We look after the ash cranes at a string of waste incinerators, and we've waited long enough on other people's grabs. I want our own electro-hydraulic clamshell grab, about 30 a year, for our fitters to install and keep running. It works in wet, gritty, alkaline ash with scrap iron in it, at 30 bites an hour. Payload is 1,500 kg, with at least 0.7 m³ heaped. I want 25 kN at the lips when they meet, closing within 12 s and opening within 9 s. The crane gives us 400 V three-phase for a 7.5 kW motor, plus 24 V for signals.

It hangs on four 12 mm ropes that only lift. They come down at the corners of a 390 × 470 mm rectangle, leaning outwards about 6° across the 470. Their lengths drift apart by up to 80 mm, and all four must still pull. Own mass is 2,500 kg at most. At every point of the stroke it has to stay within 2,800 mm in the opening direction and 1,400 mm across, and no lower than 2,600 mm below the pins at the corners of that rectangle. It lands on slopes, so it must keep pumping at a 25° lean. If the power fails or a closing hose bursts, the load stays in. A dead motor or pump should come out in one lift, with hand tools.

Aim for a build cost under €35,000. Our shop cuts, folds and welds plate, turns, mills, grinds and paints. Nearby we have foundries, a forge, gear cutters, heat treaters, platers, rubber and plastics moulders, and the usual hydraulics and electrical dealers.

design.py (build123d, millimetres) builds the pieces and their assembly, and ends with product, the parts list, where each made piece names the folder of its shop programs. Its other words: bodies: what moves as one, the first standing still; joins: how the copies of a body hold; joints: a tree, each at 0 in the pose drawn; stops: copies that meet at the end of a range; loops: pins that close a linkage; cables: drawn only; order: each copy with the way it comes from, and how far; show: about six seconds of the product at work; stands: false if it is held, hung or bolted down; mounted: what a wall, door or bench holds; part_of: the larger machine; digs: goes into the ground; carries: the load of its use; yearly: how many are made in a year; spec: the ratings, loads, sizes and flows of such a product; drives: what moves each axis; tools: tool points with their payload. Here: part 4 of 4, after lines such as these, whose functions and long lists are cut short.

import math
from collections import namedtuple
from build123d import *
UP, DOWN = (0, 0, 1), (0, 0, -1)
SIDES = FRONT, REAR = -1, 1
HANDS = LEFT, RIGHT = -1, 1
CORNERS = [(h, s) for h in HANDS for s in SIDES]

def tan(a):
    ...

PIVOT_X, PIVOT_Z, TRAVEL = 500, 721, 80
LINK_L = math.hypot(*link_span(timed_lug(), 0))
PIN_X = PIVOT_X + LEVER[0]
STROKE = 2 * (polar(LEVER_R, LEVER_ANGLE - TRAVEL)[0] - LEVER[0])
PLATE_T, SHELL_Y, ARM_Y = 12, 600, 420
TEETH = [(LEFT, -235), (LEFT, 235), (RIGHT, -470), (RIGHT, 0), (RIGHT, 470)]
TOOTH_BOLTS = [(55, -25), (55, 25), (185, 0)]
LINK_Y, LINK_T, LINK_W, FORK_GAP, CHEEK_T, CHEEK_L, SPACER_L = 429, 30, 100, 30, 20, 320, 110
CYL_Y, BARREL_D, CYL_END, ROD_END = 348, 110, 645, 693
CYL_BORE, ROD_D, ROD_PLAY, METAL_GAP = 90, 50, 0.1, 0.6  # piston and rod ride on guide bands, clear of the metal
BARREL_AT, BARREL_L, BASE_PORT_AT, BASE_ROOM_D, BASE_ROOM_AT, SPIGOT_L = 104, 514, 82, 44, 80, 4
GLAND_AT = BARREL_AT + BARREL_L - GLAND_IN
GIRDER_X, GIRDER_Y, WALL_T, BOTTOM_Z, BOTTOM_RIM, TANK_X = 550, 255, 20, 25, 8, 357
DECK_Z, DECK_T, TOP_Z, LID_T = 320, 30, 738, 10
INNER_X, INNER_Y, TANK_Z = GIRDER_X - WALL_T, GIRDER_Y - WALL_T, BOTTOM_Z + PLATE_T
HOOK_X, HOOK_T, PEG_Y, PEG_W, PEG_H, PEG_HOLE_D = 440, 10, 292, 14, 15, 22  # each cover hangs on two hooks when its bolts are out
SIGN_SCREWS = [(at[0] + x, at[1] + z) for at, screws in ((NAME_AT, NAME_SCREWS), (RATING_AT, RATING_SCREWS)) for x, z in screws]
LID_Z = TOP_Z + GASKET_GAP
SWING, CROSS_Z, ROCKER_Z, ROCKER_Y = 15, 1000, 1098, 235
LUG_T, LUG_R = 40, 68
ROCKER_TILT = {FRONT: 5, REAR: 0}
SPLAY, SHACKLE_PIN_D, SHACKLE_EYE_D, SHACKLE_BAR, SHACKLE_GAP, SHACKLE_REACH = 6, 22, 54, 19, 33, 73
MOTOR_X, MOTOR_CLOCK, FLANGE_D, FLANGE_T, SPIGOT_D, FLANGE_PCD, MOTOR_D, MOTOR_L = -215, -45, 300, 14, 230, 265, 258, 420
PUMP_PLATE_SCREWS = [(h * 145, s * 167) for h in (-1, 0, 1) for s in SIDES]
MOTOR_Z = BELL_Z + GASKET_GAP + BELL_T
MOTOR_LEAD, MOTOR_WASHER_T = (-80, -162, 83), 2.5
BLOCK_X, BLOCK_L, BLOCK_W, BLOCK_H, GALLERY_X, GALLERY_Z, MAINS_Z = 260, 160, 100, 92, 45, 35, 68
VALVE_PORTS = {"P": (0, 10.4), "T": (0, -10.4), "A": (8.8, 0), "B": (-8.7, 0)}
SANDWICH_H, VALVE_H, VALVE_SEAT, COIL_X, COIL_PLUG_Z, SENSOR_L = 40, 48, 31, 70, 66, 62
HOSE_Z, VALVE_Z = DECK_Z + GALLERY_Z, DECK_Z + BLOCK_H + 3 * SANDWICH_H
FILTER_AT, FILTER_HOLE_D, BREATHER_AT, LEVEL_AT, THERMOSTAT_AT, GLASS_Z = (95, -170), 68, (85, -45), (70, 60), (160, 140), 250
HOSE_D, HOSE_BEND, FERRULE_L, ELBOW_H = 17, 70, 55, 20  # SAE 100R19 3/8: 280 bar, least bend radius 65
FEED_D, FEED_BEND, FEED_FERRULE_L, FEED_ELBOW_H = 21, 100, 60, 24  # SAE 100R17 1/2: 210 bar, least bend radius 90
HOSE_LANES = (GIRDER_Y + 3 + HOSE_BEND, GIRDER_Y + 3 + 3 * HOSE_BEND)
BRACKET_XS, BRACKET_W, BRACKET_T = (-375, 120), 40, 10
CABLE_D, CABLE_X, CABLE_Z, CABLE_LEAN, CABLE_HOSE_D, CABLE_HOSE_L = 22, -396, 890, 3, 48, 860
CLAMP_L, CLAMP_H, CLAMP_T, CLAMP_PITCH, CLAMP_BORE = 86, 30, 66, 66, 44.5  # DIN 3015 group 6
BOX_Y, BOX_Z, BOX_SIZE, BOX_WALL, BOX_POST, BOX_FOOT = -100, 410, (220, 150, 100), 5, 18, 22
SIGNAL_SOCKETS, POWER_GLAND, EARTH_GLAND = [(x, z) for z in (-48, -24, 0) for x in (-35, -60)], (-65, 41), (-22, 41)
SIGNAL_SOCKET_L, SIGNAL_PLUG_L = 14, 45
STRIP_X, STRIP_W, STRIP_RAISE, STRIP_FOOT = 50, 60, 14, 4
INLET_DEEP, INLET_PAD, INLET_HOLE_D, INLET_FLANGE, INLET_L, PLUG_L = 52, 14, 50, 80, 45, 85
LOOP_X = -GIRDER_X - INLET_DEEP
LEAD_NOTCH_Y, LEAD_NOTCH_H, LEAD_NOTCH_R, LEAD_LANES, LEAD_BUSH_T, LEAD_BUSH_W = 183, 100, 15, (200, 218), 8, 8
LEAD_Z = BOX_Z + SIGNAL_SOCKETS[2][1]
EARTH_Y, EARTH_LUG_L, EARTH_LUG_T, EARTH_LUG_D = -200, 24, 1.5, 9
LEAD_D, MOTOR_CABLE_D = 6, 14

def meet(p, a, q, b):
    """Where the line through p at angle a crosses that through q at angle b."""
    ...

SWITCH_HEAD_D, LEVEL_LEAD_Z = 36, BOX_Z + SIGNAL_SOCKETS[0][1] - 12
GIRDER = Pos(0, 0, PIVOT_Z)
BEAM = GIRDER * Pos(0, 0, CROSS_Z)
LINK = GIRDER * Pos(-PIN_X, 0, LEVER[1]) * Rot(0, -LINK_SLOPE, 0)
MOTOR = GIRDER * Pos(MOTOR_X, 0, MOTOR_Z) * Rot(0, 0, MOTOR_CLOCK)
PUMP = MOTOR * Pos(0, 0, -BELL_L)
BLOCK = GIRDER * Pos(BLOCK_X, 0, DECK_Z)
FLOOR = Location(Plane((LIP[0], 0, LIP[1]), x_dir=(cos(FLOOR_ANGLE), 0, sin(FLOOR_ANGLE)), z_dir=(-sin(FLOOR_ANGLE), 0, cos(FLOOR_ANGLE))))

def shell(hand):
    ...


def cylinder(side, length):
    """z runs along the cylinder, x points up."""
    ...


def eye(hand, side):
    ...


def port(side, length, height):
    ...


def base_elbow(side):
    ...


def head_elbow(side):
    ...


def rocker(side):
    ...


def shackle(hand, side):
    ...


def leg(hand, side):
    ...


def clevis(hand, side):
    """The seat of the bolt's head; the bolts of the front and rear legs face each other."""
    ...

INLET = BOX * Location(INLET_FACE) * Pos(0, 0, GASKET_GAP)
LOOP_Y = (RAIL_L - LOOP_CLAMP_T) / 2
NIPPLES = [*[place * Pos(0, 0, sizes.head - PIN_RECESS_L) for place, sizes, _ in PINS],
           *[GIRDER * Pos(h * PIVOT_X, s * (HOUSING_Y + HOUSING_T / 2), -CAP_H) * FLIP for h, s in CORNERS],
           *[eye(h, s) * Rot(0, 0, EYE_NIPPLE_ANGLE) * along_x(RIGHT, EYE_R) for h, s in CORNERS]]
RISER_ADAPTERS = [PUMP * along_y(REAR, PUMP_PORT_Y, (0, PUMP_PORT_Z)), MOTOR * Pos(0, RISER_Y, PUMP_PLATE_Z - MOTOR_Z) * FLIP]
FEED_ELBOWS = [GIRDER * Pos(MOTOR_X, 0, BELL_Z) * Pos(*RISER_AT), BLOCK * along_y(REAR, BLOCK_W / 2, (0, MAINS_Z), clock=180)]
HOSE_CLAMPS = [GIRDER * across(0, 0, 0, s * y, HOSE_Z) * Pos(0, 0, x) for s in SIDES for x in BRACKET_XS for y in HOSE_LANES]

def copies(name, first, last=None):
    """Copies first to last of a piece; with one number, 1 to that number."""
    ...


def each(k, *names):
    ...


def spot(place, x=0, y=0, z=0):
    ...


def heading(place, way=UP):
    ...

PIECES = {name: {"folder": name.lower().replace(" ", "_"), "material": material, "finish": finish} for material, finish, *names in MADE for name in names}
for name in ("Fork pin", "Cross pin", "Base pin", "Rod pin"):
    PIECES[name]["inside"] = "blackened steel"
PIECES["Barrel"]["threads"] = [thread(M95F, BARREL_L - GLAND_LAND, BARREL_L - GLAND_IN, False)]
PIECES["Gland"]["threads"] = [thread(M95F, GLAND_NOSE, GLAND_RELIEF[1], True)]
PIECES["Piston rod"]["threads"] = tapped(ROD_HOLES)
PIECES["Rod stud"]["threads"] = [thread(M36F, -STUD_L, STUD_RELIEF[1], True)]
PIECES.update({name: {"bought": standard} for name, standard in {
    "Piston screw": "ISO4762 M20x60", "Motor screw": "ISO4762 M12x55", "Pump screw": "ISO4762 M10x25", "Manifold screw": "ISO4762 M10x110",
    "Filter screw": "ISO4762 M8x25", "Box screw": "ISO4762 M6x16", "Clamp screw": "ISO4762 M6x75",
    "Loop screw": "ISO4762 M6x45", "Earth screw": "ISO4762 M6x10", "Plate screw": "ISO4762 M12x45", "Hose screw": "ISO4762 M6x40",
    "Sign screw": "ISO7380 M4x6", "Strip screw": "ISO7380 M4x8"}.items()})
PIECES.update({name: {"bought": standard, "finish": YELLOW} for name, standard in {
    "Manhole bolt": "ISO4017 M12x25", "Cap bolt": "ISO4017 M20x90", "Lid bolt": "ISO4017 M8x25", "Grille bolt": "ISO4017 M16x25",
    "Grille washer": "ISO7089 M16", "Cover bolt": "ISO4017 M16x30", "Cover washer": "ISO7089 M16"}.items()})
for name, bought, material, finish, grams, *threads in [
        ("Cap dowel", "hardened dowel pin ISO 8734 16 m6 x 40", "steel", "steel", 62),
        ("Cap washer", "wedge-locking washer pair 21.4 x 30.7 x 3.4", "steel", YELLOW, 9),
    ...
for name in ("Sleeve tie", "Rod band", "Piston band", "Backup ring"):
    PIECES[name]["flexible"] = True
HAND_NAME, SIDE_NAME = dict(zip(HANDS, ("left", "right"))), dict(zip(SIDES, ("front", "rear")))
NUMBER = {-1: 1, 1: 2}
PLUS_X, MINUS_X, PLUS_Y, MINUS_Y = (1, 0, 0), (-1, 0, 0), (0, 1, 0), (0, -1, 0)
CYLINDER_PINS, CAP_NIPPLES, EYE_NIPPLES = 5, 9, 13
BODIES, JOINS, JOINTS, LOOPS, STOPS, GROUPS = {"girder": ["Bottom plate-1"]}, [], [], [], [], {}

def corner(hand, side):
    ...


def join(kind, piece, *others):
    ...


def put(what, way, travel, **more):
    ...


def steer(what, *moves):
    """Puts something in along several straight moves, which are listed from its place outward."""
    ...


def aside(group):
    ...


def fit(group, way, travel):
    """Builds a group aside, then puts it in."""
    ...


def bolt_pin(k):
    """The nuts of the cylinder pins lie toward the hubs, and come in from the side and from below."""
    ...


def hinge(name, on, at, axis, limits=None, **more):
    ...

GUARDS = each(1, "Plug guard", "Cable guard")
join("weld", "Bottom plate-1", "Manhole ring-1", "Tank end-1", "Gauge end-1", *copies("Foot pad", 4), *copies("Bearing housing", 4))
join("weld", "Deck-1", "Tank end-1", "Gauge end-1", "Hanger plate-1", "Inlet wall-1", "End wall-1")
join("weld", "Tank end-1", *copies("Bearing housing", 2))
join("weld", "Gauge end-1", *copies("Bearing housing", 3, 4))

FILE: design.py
join("weld", "Guard rail-1", *GUARDS)
join("weld", "Manhole cover-1", "Drain socket-1")
join("weld", "Motor lid-1", "Fan upstand-1", "Fan hood-1", "Cable post-1")
join("weld", "Hanger plate-1", "Hanger boss-1", *copies("Lid ledge", 2))
for k in (1, 2):
    join("weld", f"Side wall-{k}", *each(1, "Bottom plate", "Tank end", "Gauge end", "Baffle", "Deck", "Hanger plate", "Inlet wall", "End wall"),
         GUARDS[k - 1], *each(k, "Bearing housing", "Stop pad"), *each(k + 2, "Bearing housing", "Stop pad"), *copies("Cover post", 3 * k - 2, 3 * k),
         *each(2 * k - 1, "Hose bracket", "Cover hook"), *each(2 * k, "Hose bracket", "Cover hook"), *copies("Lid ledge", 2))
    join("press", f"Pin bush-{k + 6}", "Hanger boss-1")
for k in range(1, 5):
    join("press", f"Bearing housing-{k}", *copies("Cap dowel", 2 * k - 1, 2 * k))
    join("press", f"Hub seal-{k}", f"Shell bush-{k}")
join("crimp", "Riser pipe-1", *copies("Riser adapter", 2))  # the cutting rings bite into the pipes
join("crimp", "Return pipe-1", *copies("Return adapter", 2))
join("glue", "Lead bush-1", "Hanger plate-1")
join("clamp", "Cable hose-1", *copies("Clamp half", 2))

# Shells
for hand in HANDS:
    name, k = HAND_NAME[hand], NUMBER[hand]
    sides, lip, floor, back = [f"Side {name} {SIDE_NAME[s]}-1" for s in SIDES], f"Lip {name}-1", f"Shell floor-{k}", f"Shell back-{k}"
    teeth = [n for n, (h, _) in enumerate(TEETH, 1) if h == hand]
    bolts = (len(TOOTH_BOLTS) * (teeth[0] - 1) + 1, len(TOOTH_BOLTS) * teeth[-1])
    inward, outward = heading(shell(hand) * FLOOR), heading(shell(hand) * FLOOR, DOWN)
    steps = [{"put": [floor]}, put(lip, DOWN, 60), put(copies("Shell rib", 2 * k - 1, 2 * k), inward, 100), put(f"Cross tube-{k}", UP, 150),
             *[put(c, (0, s, 0), 250) for side, s in zip(sides, SIDES) for c in (*each(corner(hand, s), "Arm soffit", "Arm bulkhead"), side)], put(back, UP, 200)]
    join("weld", floor, lip, back)
    carried = []
    for side, s in zip(sides, SIDES):
        c = corner(hand, s)
        join("weld", side, floor, lip, back, *each(c, "Outer hub", "Lever boss"))
        join("weld", f"Shell rib-{c}", floor, back, f"Cross tube-{k}", *each(c, "Inner hub", "Lock boss"))
        join("weld", f"Arm soffit-{c}", side, floor, *each(c, "Shell rib", "Arm bulkhead"))
        join("weld", f"Arm bulkhead-{c}", side, back, f"Shell rib-{c}")
        join("press", f"Dust seal-{c}", f"Shaft guard-{k}")
        steps += [put(each(c, "Inner hub", "Lock boss"), (0, -s, 0), 120), put(each(c, "Outer hub", "Lever boss"), (0, s, 0), 120)]
        if hand == RIGHT:
            join("weld", side, f"Lug boss-{NUMBER[s]}")
            join("press", f"Pin bush-{c}", f"Lug boss-{NUMBER[s]}")
            steps.append(put(f"Lug boss-{NUMBER[s]}", (0, s, 0), 60))
        carried += each(c, "Cross bolt", "Cross nut", "Dust seal", "Bearing ball") + each(CYLINDER_PINS + c, "Pin bolt", "Pin nut", "Grease nipple")
    if hand == LEFT:
        join("weld", sides[1], "Guide finger-1")
        steps.append(put("Guide finger-1", MINUS_Y, 60))
        carried += copies("Base pin", 2) + copies("Thrust washer", 4)
    else:
        steps += [put(f"Pin bush-{corner(hand, s)}", (0, s, 0), 60) for s in SIDES]
        carried += copies("Rod pin", 2)
    steps += [put(copies("Tooth", teeth[0], teeth[-1]), outward, 60), put(copies("Tooth bolt", *bolts), inward, 100), put(copies("Tooth nut", *bolts), outward, 50)]
    GROUPS[f"{name} shell"] = steps
    # The guard floats on its shaft and needn't turn with it
    BODIES[f"{name} shell"] = [c for step in steps for c in step["put"]] + carried + each(k, "Shell shaft", "Shaft guard")
    GROUPS[f"{name} guard"] = [{"put": [f"Shaft guard-{k}"]}, *[put(f"Dust seal-{corner(hand, s)}", (0, s, 0), 30) for s in SIDES]]
    hinge(f"{name} shell", "girder", spot(shell(hand)), (0, hand, 0), [0, TRAVEL])
STOPS += [{"joint": "left shell", "at": 0, "between": ["Shell rib-1", "Stop pad-1"]}, {"joint": "left shell", "at": TRAVEL, "between": ["Lip left-1", "Lip right-1"]}]

# Links and cylinders
for side in SIDES:
    name, k, out = SIDE_NAME[side], NUMBER[side], (0, side, 0)
    back = (0, -side, 0)
    join("weld", f"Link spacer-{k}", *each(k, "Link bar", "Link cheek"))
    join("weld", f"Link rib-{k}", f"Link bar-{k}")
    join("weld", f"Lock collar-{k}", f"Link cheek-{k}")
    join("press", f"Pin bush-{k}", f"Link bar-{k}")
    GROUPS[f"{name} link"] = [{"put": [f"Link bar-{k}"]}, *[put(c, back, 60) for c in each(k, "Link spacer", "Link rib", "Link cheek", "Lock collar", "Pin bush")]]
    BODIES[f"{name} link"] = each(k, "Link bar", "Link spacer", "Link rib", "Link cheek", "Lock collar", "Pin bush", "Fork pin", "Pin bolt", "Pin nut", "Grease nipple")
    hinge(f"{name} link", "left shell", spot(LINK, 0, side * (LINK_Y + LINK_T / 2)), PLUS_Y)
    LOOPS.append({"between": [f"{name} link", "right shell"], "at": spot(LINK, LINK_L, side * (ARM_Y - PLATE_T / 2)), "axis": list(PLUS_Y)})

    join("weld", f"Cylinder base-{k}", *each(k, "Barrel", "Cylinder eye"))
    join("weld", f"Port boss-{k}", f"Barrel-{k}")
    join("weld", f"Rod stud-{k}", f"Cylinder eye-{k + 2}")
    eye_steps = {}
    for c in (k, k + 2):
        join("press", f"Bearing race-{c}", f"Cylinder eye-{c}")
        eye_steps[c] = [put(each(c, "Bearing race", "Bearing ball"), out, 50),
                        put(f"Grease nipple-{EYE_NIPPLES + c}", heading(NIPPLES[EYE_NIPPLES + c - 1]), 30)]
    piston_bands, rod_bands = (copies(band, 2 * k - 1, 2 * k) for band in ("Piston band", "Rod band"))
    GROUPS[f"{name} piston"] = [{"put": [f"Piston-{k}"]}, *[put(c, PLUS_X, 50) for c in (*each(k, "Piston seal", "Seat ring"), *piston_bands)]]
    GROUPS[f"{name} gland"] = [{"put": [f"Gland-{k}"]}, *[put(c, MINUS_X, 50) for c in (*each(k, "Backup ring", "Gland ring"), *rod_bands[::-1])],
                               put(f"Rod seal-{k}", PLUS_X, 50), put(f"Wiper-{k}", PLUS_X, 30)]
    GROUPS[f"{name} rod end"] = [{"put": [f"Rod stud-{k}"]}, put(f"Cylinder eye-{k + 2}", PLUS_X, 30), *eye_steps[k + 2]]
    # Rod end and piston are tightened against the rod's flats; the gland goes on from the piston's end, so its seals never cross them.
    GROUPS[f"{name} ram"] = [{"put": [f"Piston rod-{k}"]}, *fit(f"{name} rod end", PLUS_X, 60), *fit(f"{name} gland", MINUS_X, 530),
                             *fit(f"{name} piston", MINUS_X, 30), put(f"Piston screw-{k}", MINUS_X, 80)]
    GROUPS[f"{name} cylinder"] = [
        {"put": [f"Barrel-{k}"]}, put(f"Port boss-{k}", UP, 30), put(f"Cylinder base-{k}", MINUS_X, 30), put(f"Cylinder eye-{k}", MINUS_X, 30), *eye_steps[k],
        *fit(f"{name} ram", PLUS_X, 560), put(each(k, "Elbow", "Safety elbow"), UP, 40)]
    BODIES[f"{name} barrel"] = [*each(k, "Barrel", "Cylinder base", "Cylinder eye", "Bearing race", "Port boss", "Elbow", "Safety elbow", "Gland", "Gland ring",
                                      "Backup ring", "Rod seal", "Wiper"), *rod_bands, f"Grease nipple-{EYE_NIPPLES + k}"]
    BODIES[f"{name} ram"] = [*each(k, "Piston", "Piston seal", "Seat ring", "Piston screw", "Piston rod", "Rod stud"), *piston_bands,
                             *each(k + 2, "Cylinder eye", "Bearing race"), f"Grease nipple-{EYE_NIPPLES + k + 2}"]
    JOINTS.append({"name": f"{name} barrel", "type": "ball", "on": "left shell", "moves": f"{name} barrel", "at": spot(eye(LEFT, side)), "axis": list(PLUS_Y)})
    JOINTS.append({"name": f"{name} ram", "type": "slide", "on": f"{name} barrel", "moves": f"{name} ram", "at": spot(cylinder(side, CYL_END)),
                   "axis": list(PLUS_X), "range": [0, STROKE]})
    LOOPS.append({"between": [f"{name} ram", "right shell"], "type": "ball", "at": spot(eye(RIGHT, side)), "axis": list(PLUS_Y)})

# Hanger
GROUPS["beam"] = [{"put": ["Beam plate-1"]},
                  *[put(c, PLUS_X, 70) for c in (copies("Beam spacer", 2), copies("Beam arm", 2), copies("Beam spacer", 3, 4), "Beam plate-2", "Lock collar-5")],
                  *[put(c, UP, 120) for c in copies("Fork cheek", 4)], put(copies("Lock collar", 3, 4), UP, 80)]
BODIES["beam"] = [*[c for step in GROUPS["beam"] for c in step["put"]], "Cross pin-1", *copies("Fork pin", 3, 4), *copies("Thrust washer", 5, 10),
                  *[c for k in (3, 4, 5) for c in each(k, "Pin bolt", "Pin nut", "Grease nipple")]]
join("weld", "Lock collar-5", "Beam plate-2")
hinge("beam", "girder", spot(BEAM), PLUS_X, [-SWING, SWING], holds_by="load")
HANGER_STEPS = [*fit("beam", UP, 200), put(copies("Thrust washer", 9, 10), UP, 150), put("Cross pin-1", MINUS_X, 190), *bolt_pin(5), put("Grease nipple-5", MINUS_X, 40)]
for side in SIDES:
    name, k, out = f"{SIDE_NAME[side]} rocker", NUMBER[side], (0, side, 0)
    join("weld", f"Beam plate-{k}", *copies("Beam spacer", 2 * k - 1, 2 * k))
    join("weld", f"Beam arm-{k}", f"Beam spacer-{k}", f"Beam spacer-{k + 2}", *copies("Fork cheek", 2 * k - 1, 2 * k))
    join("weld", f"Lock collar-{k + 2}", f"Fork cheek-{k + 1}")
    join("press", f"Pin bush-{k + 4}", f"Rocker-{k}")
    GROUPS[name] = [{"put": [f"Rocker-{k}"]}, put(f"Pin bush-{k + 4}", out, 50)]
    BODIES[name] = [f"Rocker-{k}", f"Pin bush-{k + 4}"]
    limits = [way * SWING - ROCKER_TILT[side] for way in (-1, 1)]
    hinge(name, "beam", spot(rocker(side)), PLUS_Y, limits, holds_by="load")
    STOPS += [{"joint": name, "at": end, "between": [f"Rocker-{k}", f"Beam arm-{k}"]} for end in limits]
    STOPS.append({"joint": "beam", "at": -side * SWING, "between": [f"Beam arm-{k}", "Hanger plate-1"]})
    HANGER_STEPS += [*fit(name, UP, 200), put(copies("Thrust washer", 2 * k + 3, 2 * k + 4), UP, 320), put(f"Fork pin-{k + 2}", out, 130),
                     *bolt_pin(k + 2), put(f"Grease nipple-{k + 2}", out, 40)]
ROPES = [f"Rope {SIDE_NAME[s]} {HAND_NAME[h]}-1" for h, s in CORNERS]
for c, (hand, side) in enumerate(CORNERS, 1):
    name, along = f"{SIDE_NAME[side]} {HAND_NAME[hand]} leg", heading(leg(hand, side))
    BODIES[name] = each(c, "Shackle", "Shackle pin", "Shackle nut", "Chain", "Rope socket", "Rope wedge", "Clevis pin", "Clevis nut", "Rope clip",
                        "Rope sleeve", "Sleeve tie") + [ROPES[c - 1]]
    join("linked", f"Chain-{c}", *each(c, "Shackle", "Clevis pin"))
    join("tie", ROPES[c - 1], f"Rope wedge-{c}")  # the load draws the wedge in and jams the rope in the socket
    join("clamp", ROPES[c - 1], f"Rope clip-{c}")  # the clip grips the tail and only guides the live rope
    join("tie", f"Sleeve tie-{c}", *each(c, "Chain", "Rope sleeve"))
    hinge(name, f"{SIDE_NAME[side]} rocker", spot(shackle(hand, side)), PLUS_Y, slack=True, holds_by="load")
    # The end link goes over one eye of the open shackle and is swung up into its bow.
    bow = {"at": spot(leg(hand, side), z=-SHACKLE_GAP / 2), "axis": list(PLUS_X), "angle": side * SPLAY - 90}
    GROUPS[name] = [{"put": [f"Shackle-{c}"]}, {**steer(f"Chain-{c}", (0, -15, 0), (0, 0, -130)), "turn": bow}]
    HANGER_STEPS += [*fit(name, UP, 100), put(f"Shackle pin-{c}", MINUS_Y, 110), put(f"Shackle nut-{c}", PLUS_Y, 40),
                     put(each(c, "Rope socket", "Rope wedge"), along, 100), put(f"Clevis pin-{c}", heading(clevis(hand, side)), 75),
                     put(f"Clevis nut-{c}", heading(clevis(hand, side), DOWN), 30), {"put": [ROPES[c - 1]], "in_place": "threaded"},
                     put(f"Rope clip-{c}", along, 1350), put(f"Rope sleeve-{c}", along, 2050), {"put": [f"Sleeve tie-{c}"], "in_place": "tied"}]

# Motor and pump
GROUPS["motor"] = [{"put": ["Motor-1", "Motor rotor-1"]}, put("Coupling-1", DOWN, 70)]
GROUPS["pump"] = [{"put": ["Pump-1", "Pump shaft-1"]}, *[put(c, heading(PUMP, PLUS_Y), 30) for c in ("Riser adapter-1", "Riser pipe-1")]]
GROUPS["power unit"] = [{"put": ["Pump plate-1"]}, put("Riser adapter-2", DOWN, 30), put("Feed elbow-1", UP, 30), put("Bell gasket-1", UP, 60),
                        put("Bell housing-1", UP, 170), *fit("motor", UP, 160), put(copies("Motor washer", 4), UP, 500), put(copies("Motor screw", 4), UP, 500),
                        *fit("pump", DOWN, 70), put(copies("Pump screw", 2), DOWN, 130), put("Strainer-1", DOWN, 30)]
GROUPS["filter"] = [{"put": ["Return filter-1"]}, put("Return adapter-2", PLUS_X, 30)]
GROUPS["valve block"] = [{"put": ["Manifold-1"]}, put("Feed elbow-2", PLUS_Y, 30), put(["Adapter-1", "Adapter-3", "Return adapter-1"], MINUS_Y, 30),
                         put(["Adapter-2", "Adapter-4"], PLUS_Y, 30), put("Pressure sensor-1", MINUS_X, 30), put("Pressure sensor-2", PLUS_X, 30),
                         put("Return pipe-1", MINUS_Y, 30), *fit("filter", MINUS_X, 30)]
GROUPS["terminal box"] = [{"put": ["Terminal box-1"]}, *[put(c, MINUS_X, 110) for c in ("Terminal strip-1", copies("Strip screw", 2))],
                          put([*copies("Signal socket", 6), "Power gland-1", "Earth gland-1"], PLUS_X, 30),
                          *[put(c, PLUS_Y, 60) for c in ("Inlet seal-1", ["Power inlet-1", "Power plug-1"], copies("Box screw", 5, 8))]]
GROUPS["manhole"] = [{"put": ["Manhole cover-1"]}, put("Drain socket-1", DOWN, 30), put("Drain plug-1", DOWN, 30)]
GROUPS["motor lid"] = [{"put": ["Motor lid-1"]}, *[put(c, UP, 100) for c in each(1, "Fan upstand", "Fan hood", "Cable post")]]
BODIES["rotor"] = each(1, "Motor rotor", "Coupling", "Pump shaft")
hinge("rotor", "girder", spot(MOTOR), UP)

# Each weldment is bored and painted before its bushes go in; hoses and leads go in before the lids, the covers and the upper halves of their clamps.
HOSE_SEATS = len(HOSE_CLAMPS)
ORDER = [{"put": ["Bottom plate-1"]}, put("Manhole ring-1", UP, 50), put(copies("Foot pad", 4), DOWN, 30), put(["Tank end-1", "Gauge end-1"], UP, 60),
         put(copies("Bearing housing", 4), UP, 320), *[put(f"Side wall-{NUMBER[s]}", (0, s, 0), 60) for s in SIDES], put("Baffle-1", UP, 700),
         put("Deck-1", UP, 480), put(each(1, "Hanger plate", "Inlet wall", "End wall"), UP, 480), put(copies("Lid ledge", 2), UP, 60), put("Hanger boss-1", PLUS_X, 90),
         *[put([f"Stop pad-{k}", f"Stop pad-{k + 2}", *copies("Cover post", 3 * k - 2, 3 * k), *copies("Hose bracket", 2 * k - 1, 2 * k),
                *copies("Cover hook", 2 * k - 1, 2 * k)], (0, s, 0), 60) for s, k in NUMBER.items()],
         put(GUARDS, MINUS_X, 60), put("Guard rail-1", MINUS_X, 80), put("Pin bush-7", MINUS_X, 50), put("Pin bush-8", PLUS_X, 50),
         put(copies("Shell bush", 4), DOWN, 100), put(copies("Cap dowel", 8), DOWN, 80), put(copies("Bearing cap", 4), DOWN, 80),
         put(copies("Cap washer", 8), DOWN, 30), put(copies("Cap bolt", 8), DOWN, 110),
         put(copies("Grease nipple", CAP_NIPPLES + 1, CAP_NIPPLES + 4), DOWN, 30), put("Sight glass-1", PLUS_X, 260),
         aside("terminal box"), steer("@terminal box", (-30, 0, 0), (0, 0, 420)), put(copies("Box screw", 4), MINUS_X, 110),
         *[put(c, PLUS_X, 60) for c in (copies("Signal plug", 6), *each(1, "Earth lug", "Earth screw", "Lead bush", "Feed grommet"))],
         *[put([f"{name}-{k + n}" for name in ("Grommet", "Hub seal") for n in (0, 2)], (0, s, 0), 50) for s, k in NUMBER.items()],
         steer("Plate gasket-1", (0, 0, 330), (-40, 0, 0), (0, 0, 150)), aside("power unit"), steer("@power unit", (0, 0, 330), (-40, 0, 0), (0, 0, 400)),
         put(copies("Plate screw", len(PUMP_PLATE_SCREWS)), UP, 450),
         *fit("valve block", UP, 660), put(copies("Manifold screw", 4), UP, 450), put(copies("Filter screw", 2), UP, 450),
         *[put(c, UP, 350) for c in each(1, "Relief valve", "Throttle valve", "Lock valve", "Directional valve")], put(copies("Valve screw", 4), UP, 350),
         put(each(1, "Breather", "Level switch", "Thermostat"), UP, 650),
         *[put(c, MINUS_X, 30) for c in ("Terminal seal-1", "Terminal lid-1", copies("Box screw", 9, 12))],
         put("Manhole gasket-1", DOWN, 100), *fit("manhole", DOWN, 100), put(copies("Manhole bolt", 8), DOWN, 120)]
for hand in HANDS:
    name, k = HAND_NAME[hand], NUMBER[hand]
    ORDER += [*fit(f"{name} guard", DOWN, 150), *fit(f"{name} shell", (hand, 0, 0), 600), put(f"Shell shaft-{k}", MINUS_Y, 1150),
              {"put": copies("Cross bolt", 2 * k - 1, 2 * k), "path": [[hand * 140, 0, 0], [0, 0, -800]]},
              {"put": copies("Cross nut", 2 * k - 1, 2 * k), "path": [[-hand * 35, 0, 0], [0, 0, -800]]}]
for side in SIDES:
    name, k, out = SIDE_NAME[side], NUMBER[side], (0, side, 0)
    pins = (k, CYLINDER_PINS + k, CYLINDER_PINS + k + 2)
    ORDER += [*fit(f"{name} cylinder", DOWN, 900), *fit(f"{name} link", DOWN, 900), put(copies("Thrust washer", 2 * k - 1, 2 * k), UP, 120),
              put(each(k, "Base pin", "Rod pin", "Fork pin"), out, 220), *[step for n in pins for step in bolt_pin(n)],
              put([f"Grease nipple-{n}" for n in pins], out, 40)]
ORDER += [put(c, UP, 60) for c in (copies("Hose clamp", HOSE_SEATS), copies("Hose clamp", HOSE_SEATS + 1, 2 * HOSE_SEATS), copies("Hose screw", 2 * HOSE_SEATS))]
ORDER += [aside("motor lid"), *[steer(c, (0, 0, 70), (way * 600, 0, 0)) for way, lid in zip(HANDS, ("@motor lid", "Valve lid-1")) for c in (f"Lid gasket-{NUMBER[way]}", lid)],
          put(copies("Lid bolt", 12), UP, 60),
          put("Clamp half-1", PLUS_Y, 60), put("Cable hose-1", PLUS_Y, 60), put("Clamp half-2", PLUS_Y, 60), put(copies("Clamp screw", 2), PLUS_Y, 100)]
for way, k in NUMBER.items():
    ORDER += [put(c, (way, 0, 0), 40) for c in (f"Grille-{k}", copies("Grille washer", 4 * k - 3, 4 * k), copies("Grille bolt", 4 * k - 3, 4 * k))]
    ORDER += [steer(f"{SIDE_NAME[way].title()} cover-1", (0, 0, PEG_H + 3), (0, way * 300, 0)),
              *[put(copies(name, 3 * k - 2, 3 * k), (0, way, 0), 60) for name in ("Cover washer", "Cover bolt")]]
ORDER += [put(c, MINUS_Y, 70) for c in ("Loop clamp-2", "Loop clamp-1", copies("Loop screw", 2))]
ORDER += [put(["Name plate-1", "Rating plate-1"], MINUS_Y, 100), put(copies("Sign screw", len(SIGN_SCREWS)), MINUS_Y, 100), *HANGER_STEPS]


def laid(r, *corners):
    """Points of a cable or hose that is laid on the girder in straights and bends of radius r."""
    points = [Vector(spot(GIRDER, *c)) for c in corners]
    ways = [(b - a).normalized() for a, b in zip(points, points[1:])]
    run = [(points[0], ways[0])]
    for p, a, b in zip(points[1:], ways, ways[1:]):
        setback = r * tan(a.get_angle(b) / 2)
        run += [(p - a * setback, a), (p + b * setback, b)]
    run.append((points[-1], ways[-1]))
    return [["girder", list(p), list(way)] for k, (p, way) in enumerate(run) if not k or (p - run[k - 1][0]).length > 1]


def cable(d, points, finish="black rubber"):
    return {"d": d, "finish": finish, "through": points}

def cylinder_hose(side, fitting, centre, carrier, *corners):
    """From the manifold along the clamps, then down to its elbow in a flat loop that rolls as the barrel travels."""
    mouth, way = Vector(spot(fitting, FERRULE_L, 0, ELBOW_H)), Vector(heading(fitting, PLUS_X))
    run = laid(HOSE_BEND, *[(x, side * y, HOSE_Z) for x, y in ((corners[0][0], BLOCK_W / 2 + FERRULE_L), *corners, (centre, HOSE_LANES[1]))])
    top, bottom, barrel = Vector(run[-1][1]), Vector(centre, mouth.Y, mouth.Z), f"{SIDE_NAME[side]} barrel"
    turning = [carrier, list((top + bottom) / 2 + way * (top - bottom).length / 2), list((bottom - top).normalized())]
    return cable(HOSE_D, [*run, turning, *[[barrel, list(p), list(-way)] for p in ((bottom, mouth) if carrier == barrel else (mouth,))]])


def closing_hose(side):
    inner, outer, back = *HOSE_LANES, BRACKET_XS[0] - CLAMP_H / 2 - HOSE_BEND
    return cylinder_hose(side, base_elbow(side), BASE_PORT_AT + FERRULE_L - PIN_X, "girder", (BLOCK_X - GALLERY_X, inner), (back, inner), (back, outer))


def opening_hose(side):
    return cylinder_hose(side, head_elbow(side), GLAND_AT - FERRULE_L - PIN_X - STROKE / 4, f"{SIDE_NAME[side]} barrel", (BLOCK_X + GALLERY_X, HOSE_LANES[1]))


def feed_hose():
    start, end = ((place * Pos(FEED_FERRULE_L, 0, FEED_ELBOW_H)).position - GIRDER.position for place in FEED_ELBOWS)
    return cable(FEED_D, laid(FEED_BEND, tuple(start), (LUG_T / 2 + 30, start.Y, start.Z), (end.X - 30, end.Y, end.Z), tuple(end)))


def in_box(spot_on_back, deep):
    """From the terminal strip to a socket or gland in the box's back."""
    y, z = BOX_Y - spot_on_back[0], BOX_Z + spot_on_back[1]
    return (-GIRDER_X - deep, STRIP_FACE, z), (-GIRDER_X - deep, y, z), (-GIRDER_X - 8, y, z)


def lead(k, x, *corners):
    """From plug k along the rear wall, then to a sensor or coil at x."""
    _, y, z = in_box(SIGNAL_SOCKETS[k], 0)[1]
    plug, out, lane = SIGNAL_PLUG_L - GIRDER_X, (40, 25)[k % 2], LEAD_LANES[k % 2]
    return cable(LEAD_D, laid(20, (plug, y, z), (plug + out, y, z), (plug + out, lane, z), (x, lane, z), *[(x, lane if y is None else y, z) for y, z in corners]))


def motor_cable():
    *inside_box, (_, y, z) = in_box(POWER_GLAND, 55)
    gland, height = spot(MOTOR, *MOTOR_LEAD)[:2], MOTOR_Z + MOTOR_LEAD[2]
    return cable(MOTOR_CABLE_D, laid(3 * MOTOR_CABLE_D, *inside_box, (20 - INNER_X, y, z), (80 - INNER_X, y, height),
                                     (*meet(gland, MOTOR_CLOCK, (0, y), 0), height), (*gland, height)))


def earth_lead():
    *inside_box, (_, y, z) = in_box(EARTH_GLAND, 30)
    out, lug = 40 - INNER_X, EARTH_LUG_D / 2 + 0.5 - INNER_X
    return cable(LEAD_D, laid(20, *inside_box, (out, y, z), (out, y - 35, z), (lug, y - 75, z), (lug, EARTH_Y + EARTH_LUG_L, z)), "green plastic")


STRIP_FACE, SENSOR_X, OVER_LID = BOX_Y - STRIP_X + STRIP_W / 2, BLOCK_L / 2 + SENSOR_L, LID_Z + LID_T + 25
PRESSURE, FLOW, PAYLOAD, SHELL_TORQUE, TANK_TEST = 12.6, 30, 1500, 19, 0.5  # MPa, litres a minute, kg, kN m, bar
ROD_SIDE = 22  # MPa; on closing, piston and weight press the rod side against its throttle
THRUST = round(PRESSURE * math.pi * CYL_BORE ** 2 / 4, -3)
RAM_SPEED = round(FLOW * 1e6 / 60 / (2 * math.pi * CYL_BORE ** 2 / 4))


def oil(inlet, outlet):
    return {"of": "hydraulic oil", "bar": 10 * PRESSURE, "in": spot(inlet), "out": spot(outlet), "bore": 6}


def sway(angle):
    """Both rockers turn while their legs stay in line with the ropes."""
    return {name: way * angle for s in SIDE_NAME.values() for name, way in ((f"{s} rocker", 1), (f"{s} left leg", -1), (f"{s} right leg", -1))}


product = {
    "name": "Four-rope electro-hydraulic clamshell grab",
    "yearly": 30,
    "part_of": "overhead ash crane",
    "stands": False,
    "mounted": ROPES,  # they run on to the crane's hoist
    "digs": [c for name in HAND_NAME.values() for c in BODIES[f"{name} shell"] if c.startswith(("Tooth", "Lip", "Side", "Shell floor", "Shell rib", "Guide"))],
    "pieces": PIECES,
    "bodies": BODIES,
    "joins": JOINS,
    "joints": JOINTS,
    "loops": LOOPS,
    "stops": STOPS,
    # Each ram pushes 80 kN and pulls 55; both hang on one valve, and their brake is the lock valve
    "drives": [*[{"joint": f"{SIDE_NAME[s]} ram", "by": each(k, "Barrel", "Piston"), "rated": THRUST, "peak": THRUST, "speed": RAM_SPEED, "brake": True}
                 for s, k in NUMBER.items()],
               {"joint": "rotor", "by": ["Motor-1", "Motor rotor-1"], "rated": 49, "peak": 120, "speed": 8700}],
    "tools": [{"on": f"Lip {HAND_NAME[h]}-1", "at": spot(shell(h) * FLOOR), "payload_kg": PAYLOAD / 2} for h in HANDS],
    "carries": [{"on": copies("Shell floor", 2), "newtons": round(PAYLOAD * 9.81)}],
    # Both rails come from the crane panel through the supply cable (4 x 4 and 9 x 1 mm2), the 32 A plug and the terminal strip.
    # 400 V three-phase, 15 A: 25 A fuses, residual-current breaker, contactor and overload relay in the panel -> motor cable 4 x 4 mm2 -> pump motor.
    # Earth: terminal strip -> a core of the motor cable to the motor, and a lead of its own to a bare spot on the inlet wall.
    # 24 V DC, 1.5 A: 4 A fuse and two outputs in the panel -> a lead each to the open and close coils (1.25 A, one at a time);
    #   four panel inputs <- a lead each from the level switch, the thermostat and the two pressure sensors.
    # The crane's stop button drops the contactor and both coils; the spool centres and the lock valve holds the shells.
    "cables": [
        cable(CABLE_D, laid(70, *[(CABLE_X + (z - CABLE_Z) * tan(CABLE_LEAN), 0, z) for z in (2430, OVER_LID)],
                            (LOOP_X, LOOP_Y, OVER_LID), (LOOP_X, LOOP_Y, BOX_Z), (LOOP_X, spot(INLET, z=INLET_L + PLUG_L)[1], BOX_Z))),
        cable(12, laid(0, (LOOP_X, spot(INLET, z=-INLET_PAD)[1], BOX_Z), (LOOP_X, STRIP_FACE, BOX_Z))),
        motor_cable(), earth_lead(),
        *[cable(4, laid(15, *in_box(p, (28, 38)[k % 2]))) for k, p in enumerate(SIGNAL_SOCKETS)],
        lead(0, LEVEL_AT[0], (LEVEL_AT[1] + SWITCH_HEAD_D / 2, LEVEL_LEAD_Z)),
        lead(1, BLOCK_X - SENSOR_X, (10, HOSE_Z)),
        lead(2, THERMOSTAT_AT[0], (THERMOSTAT_AT[1] + SWITCH_HEAD_D / 2, LEAD_Z)),
        lead(3, BLOCK_X + SENSOR_X, (100, HOSE_Z), (10, HOSE_Z)),
        *[lead(k + 3, BLOCK_X + h * COIL_X, (None, VALVE_Z + COIL_PLUG_Z), (20, VALVE_Z + COIL_PLUG_Z)) for h, k in NUMBER.items()],
        # Port B closes the shells and A opens them. The throttles hold back the outflow, so that weight and load can't run ahead of the pump;
        # if a closing hose bursts, the inserts in the base elbows shut at 35 l/min; a smaller leak lets the shells sag open.
        feed_hose(), *[hose(s) for s in SIDES for hose in (closing_hose, opening_hose)]],
    "order": ORDER,
    "show": [{"move": {"front ram": STROKE, "rotor": 1440}, "seconds": 2.5},
             {"move": {"beam": 8, **sway(-8)}, "seconds": 0.8},
             {"move": {"beam": -8, **sway(6)}, "seconds": 1},
             {"move": {"beam": 0, **sway(0)}, "seconds": 0.7},
             {"move": {"front ram": 0, "rotor": 2520}, "seconds": 1.8}],
    "spec": {"grams": 2200000,
             "volts": 400, "watts": 7500, "size": [2400, 1230, None],
             "mates": [["Drain socket-1", "G1"], ["Port boss-1", "G3/8"], ["Pump plate-1", f"PCD {FLANGE_PCD}"]],
             "work": [{"drive": "front ram", "by": "fluid", "out": "left shell", "travel": TRAVEL, "newtons": SHELL_TORQUE * 1e6, "rated": 2 * THRUST}],
             "loads": [*[{"in": c, "bar": 10 * ROD_SIDE} for c in (*copies("Barrel", 2), "Manifold-1")], {"in": "Manhole cover-1", "bar": TANK_TEST}],
             "flows": [oil(base_elbow(FRONT) * Pos(FERRULE_L - 5, 0, ELBOW_H), cylinder(FRONT, BASE_ROOM_AT + 5)),
                       oil(head_elbow(FRONT) * Pos(FERRULE_L - 5, 0, ELBOW_H), port(FRONT, GLAND_AT - 20, (ROD_D + CYL_BORE) / 4)),
                       oil(RISER_ADAPTERS[0], FEED_ELBOWS[0] * Pos(FEED_FERRULE_L - 5, 0, FEED_ELBOW_H)),
                       oil(FEED_ELBOWS[1] * Pos(FEED_FERRULE_L - 5, 0, FEED_ELBOW_H), BLOCK * Pos(*VALVE_PORTS["P"], BLOCK_H - 5))]},
}
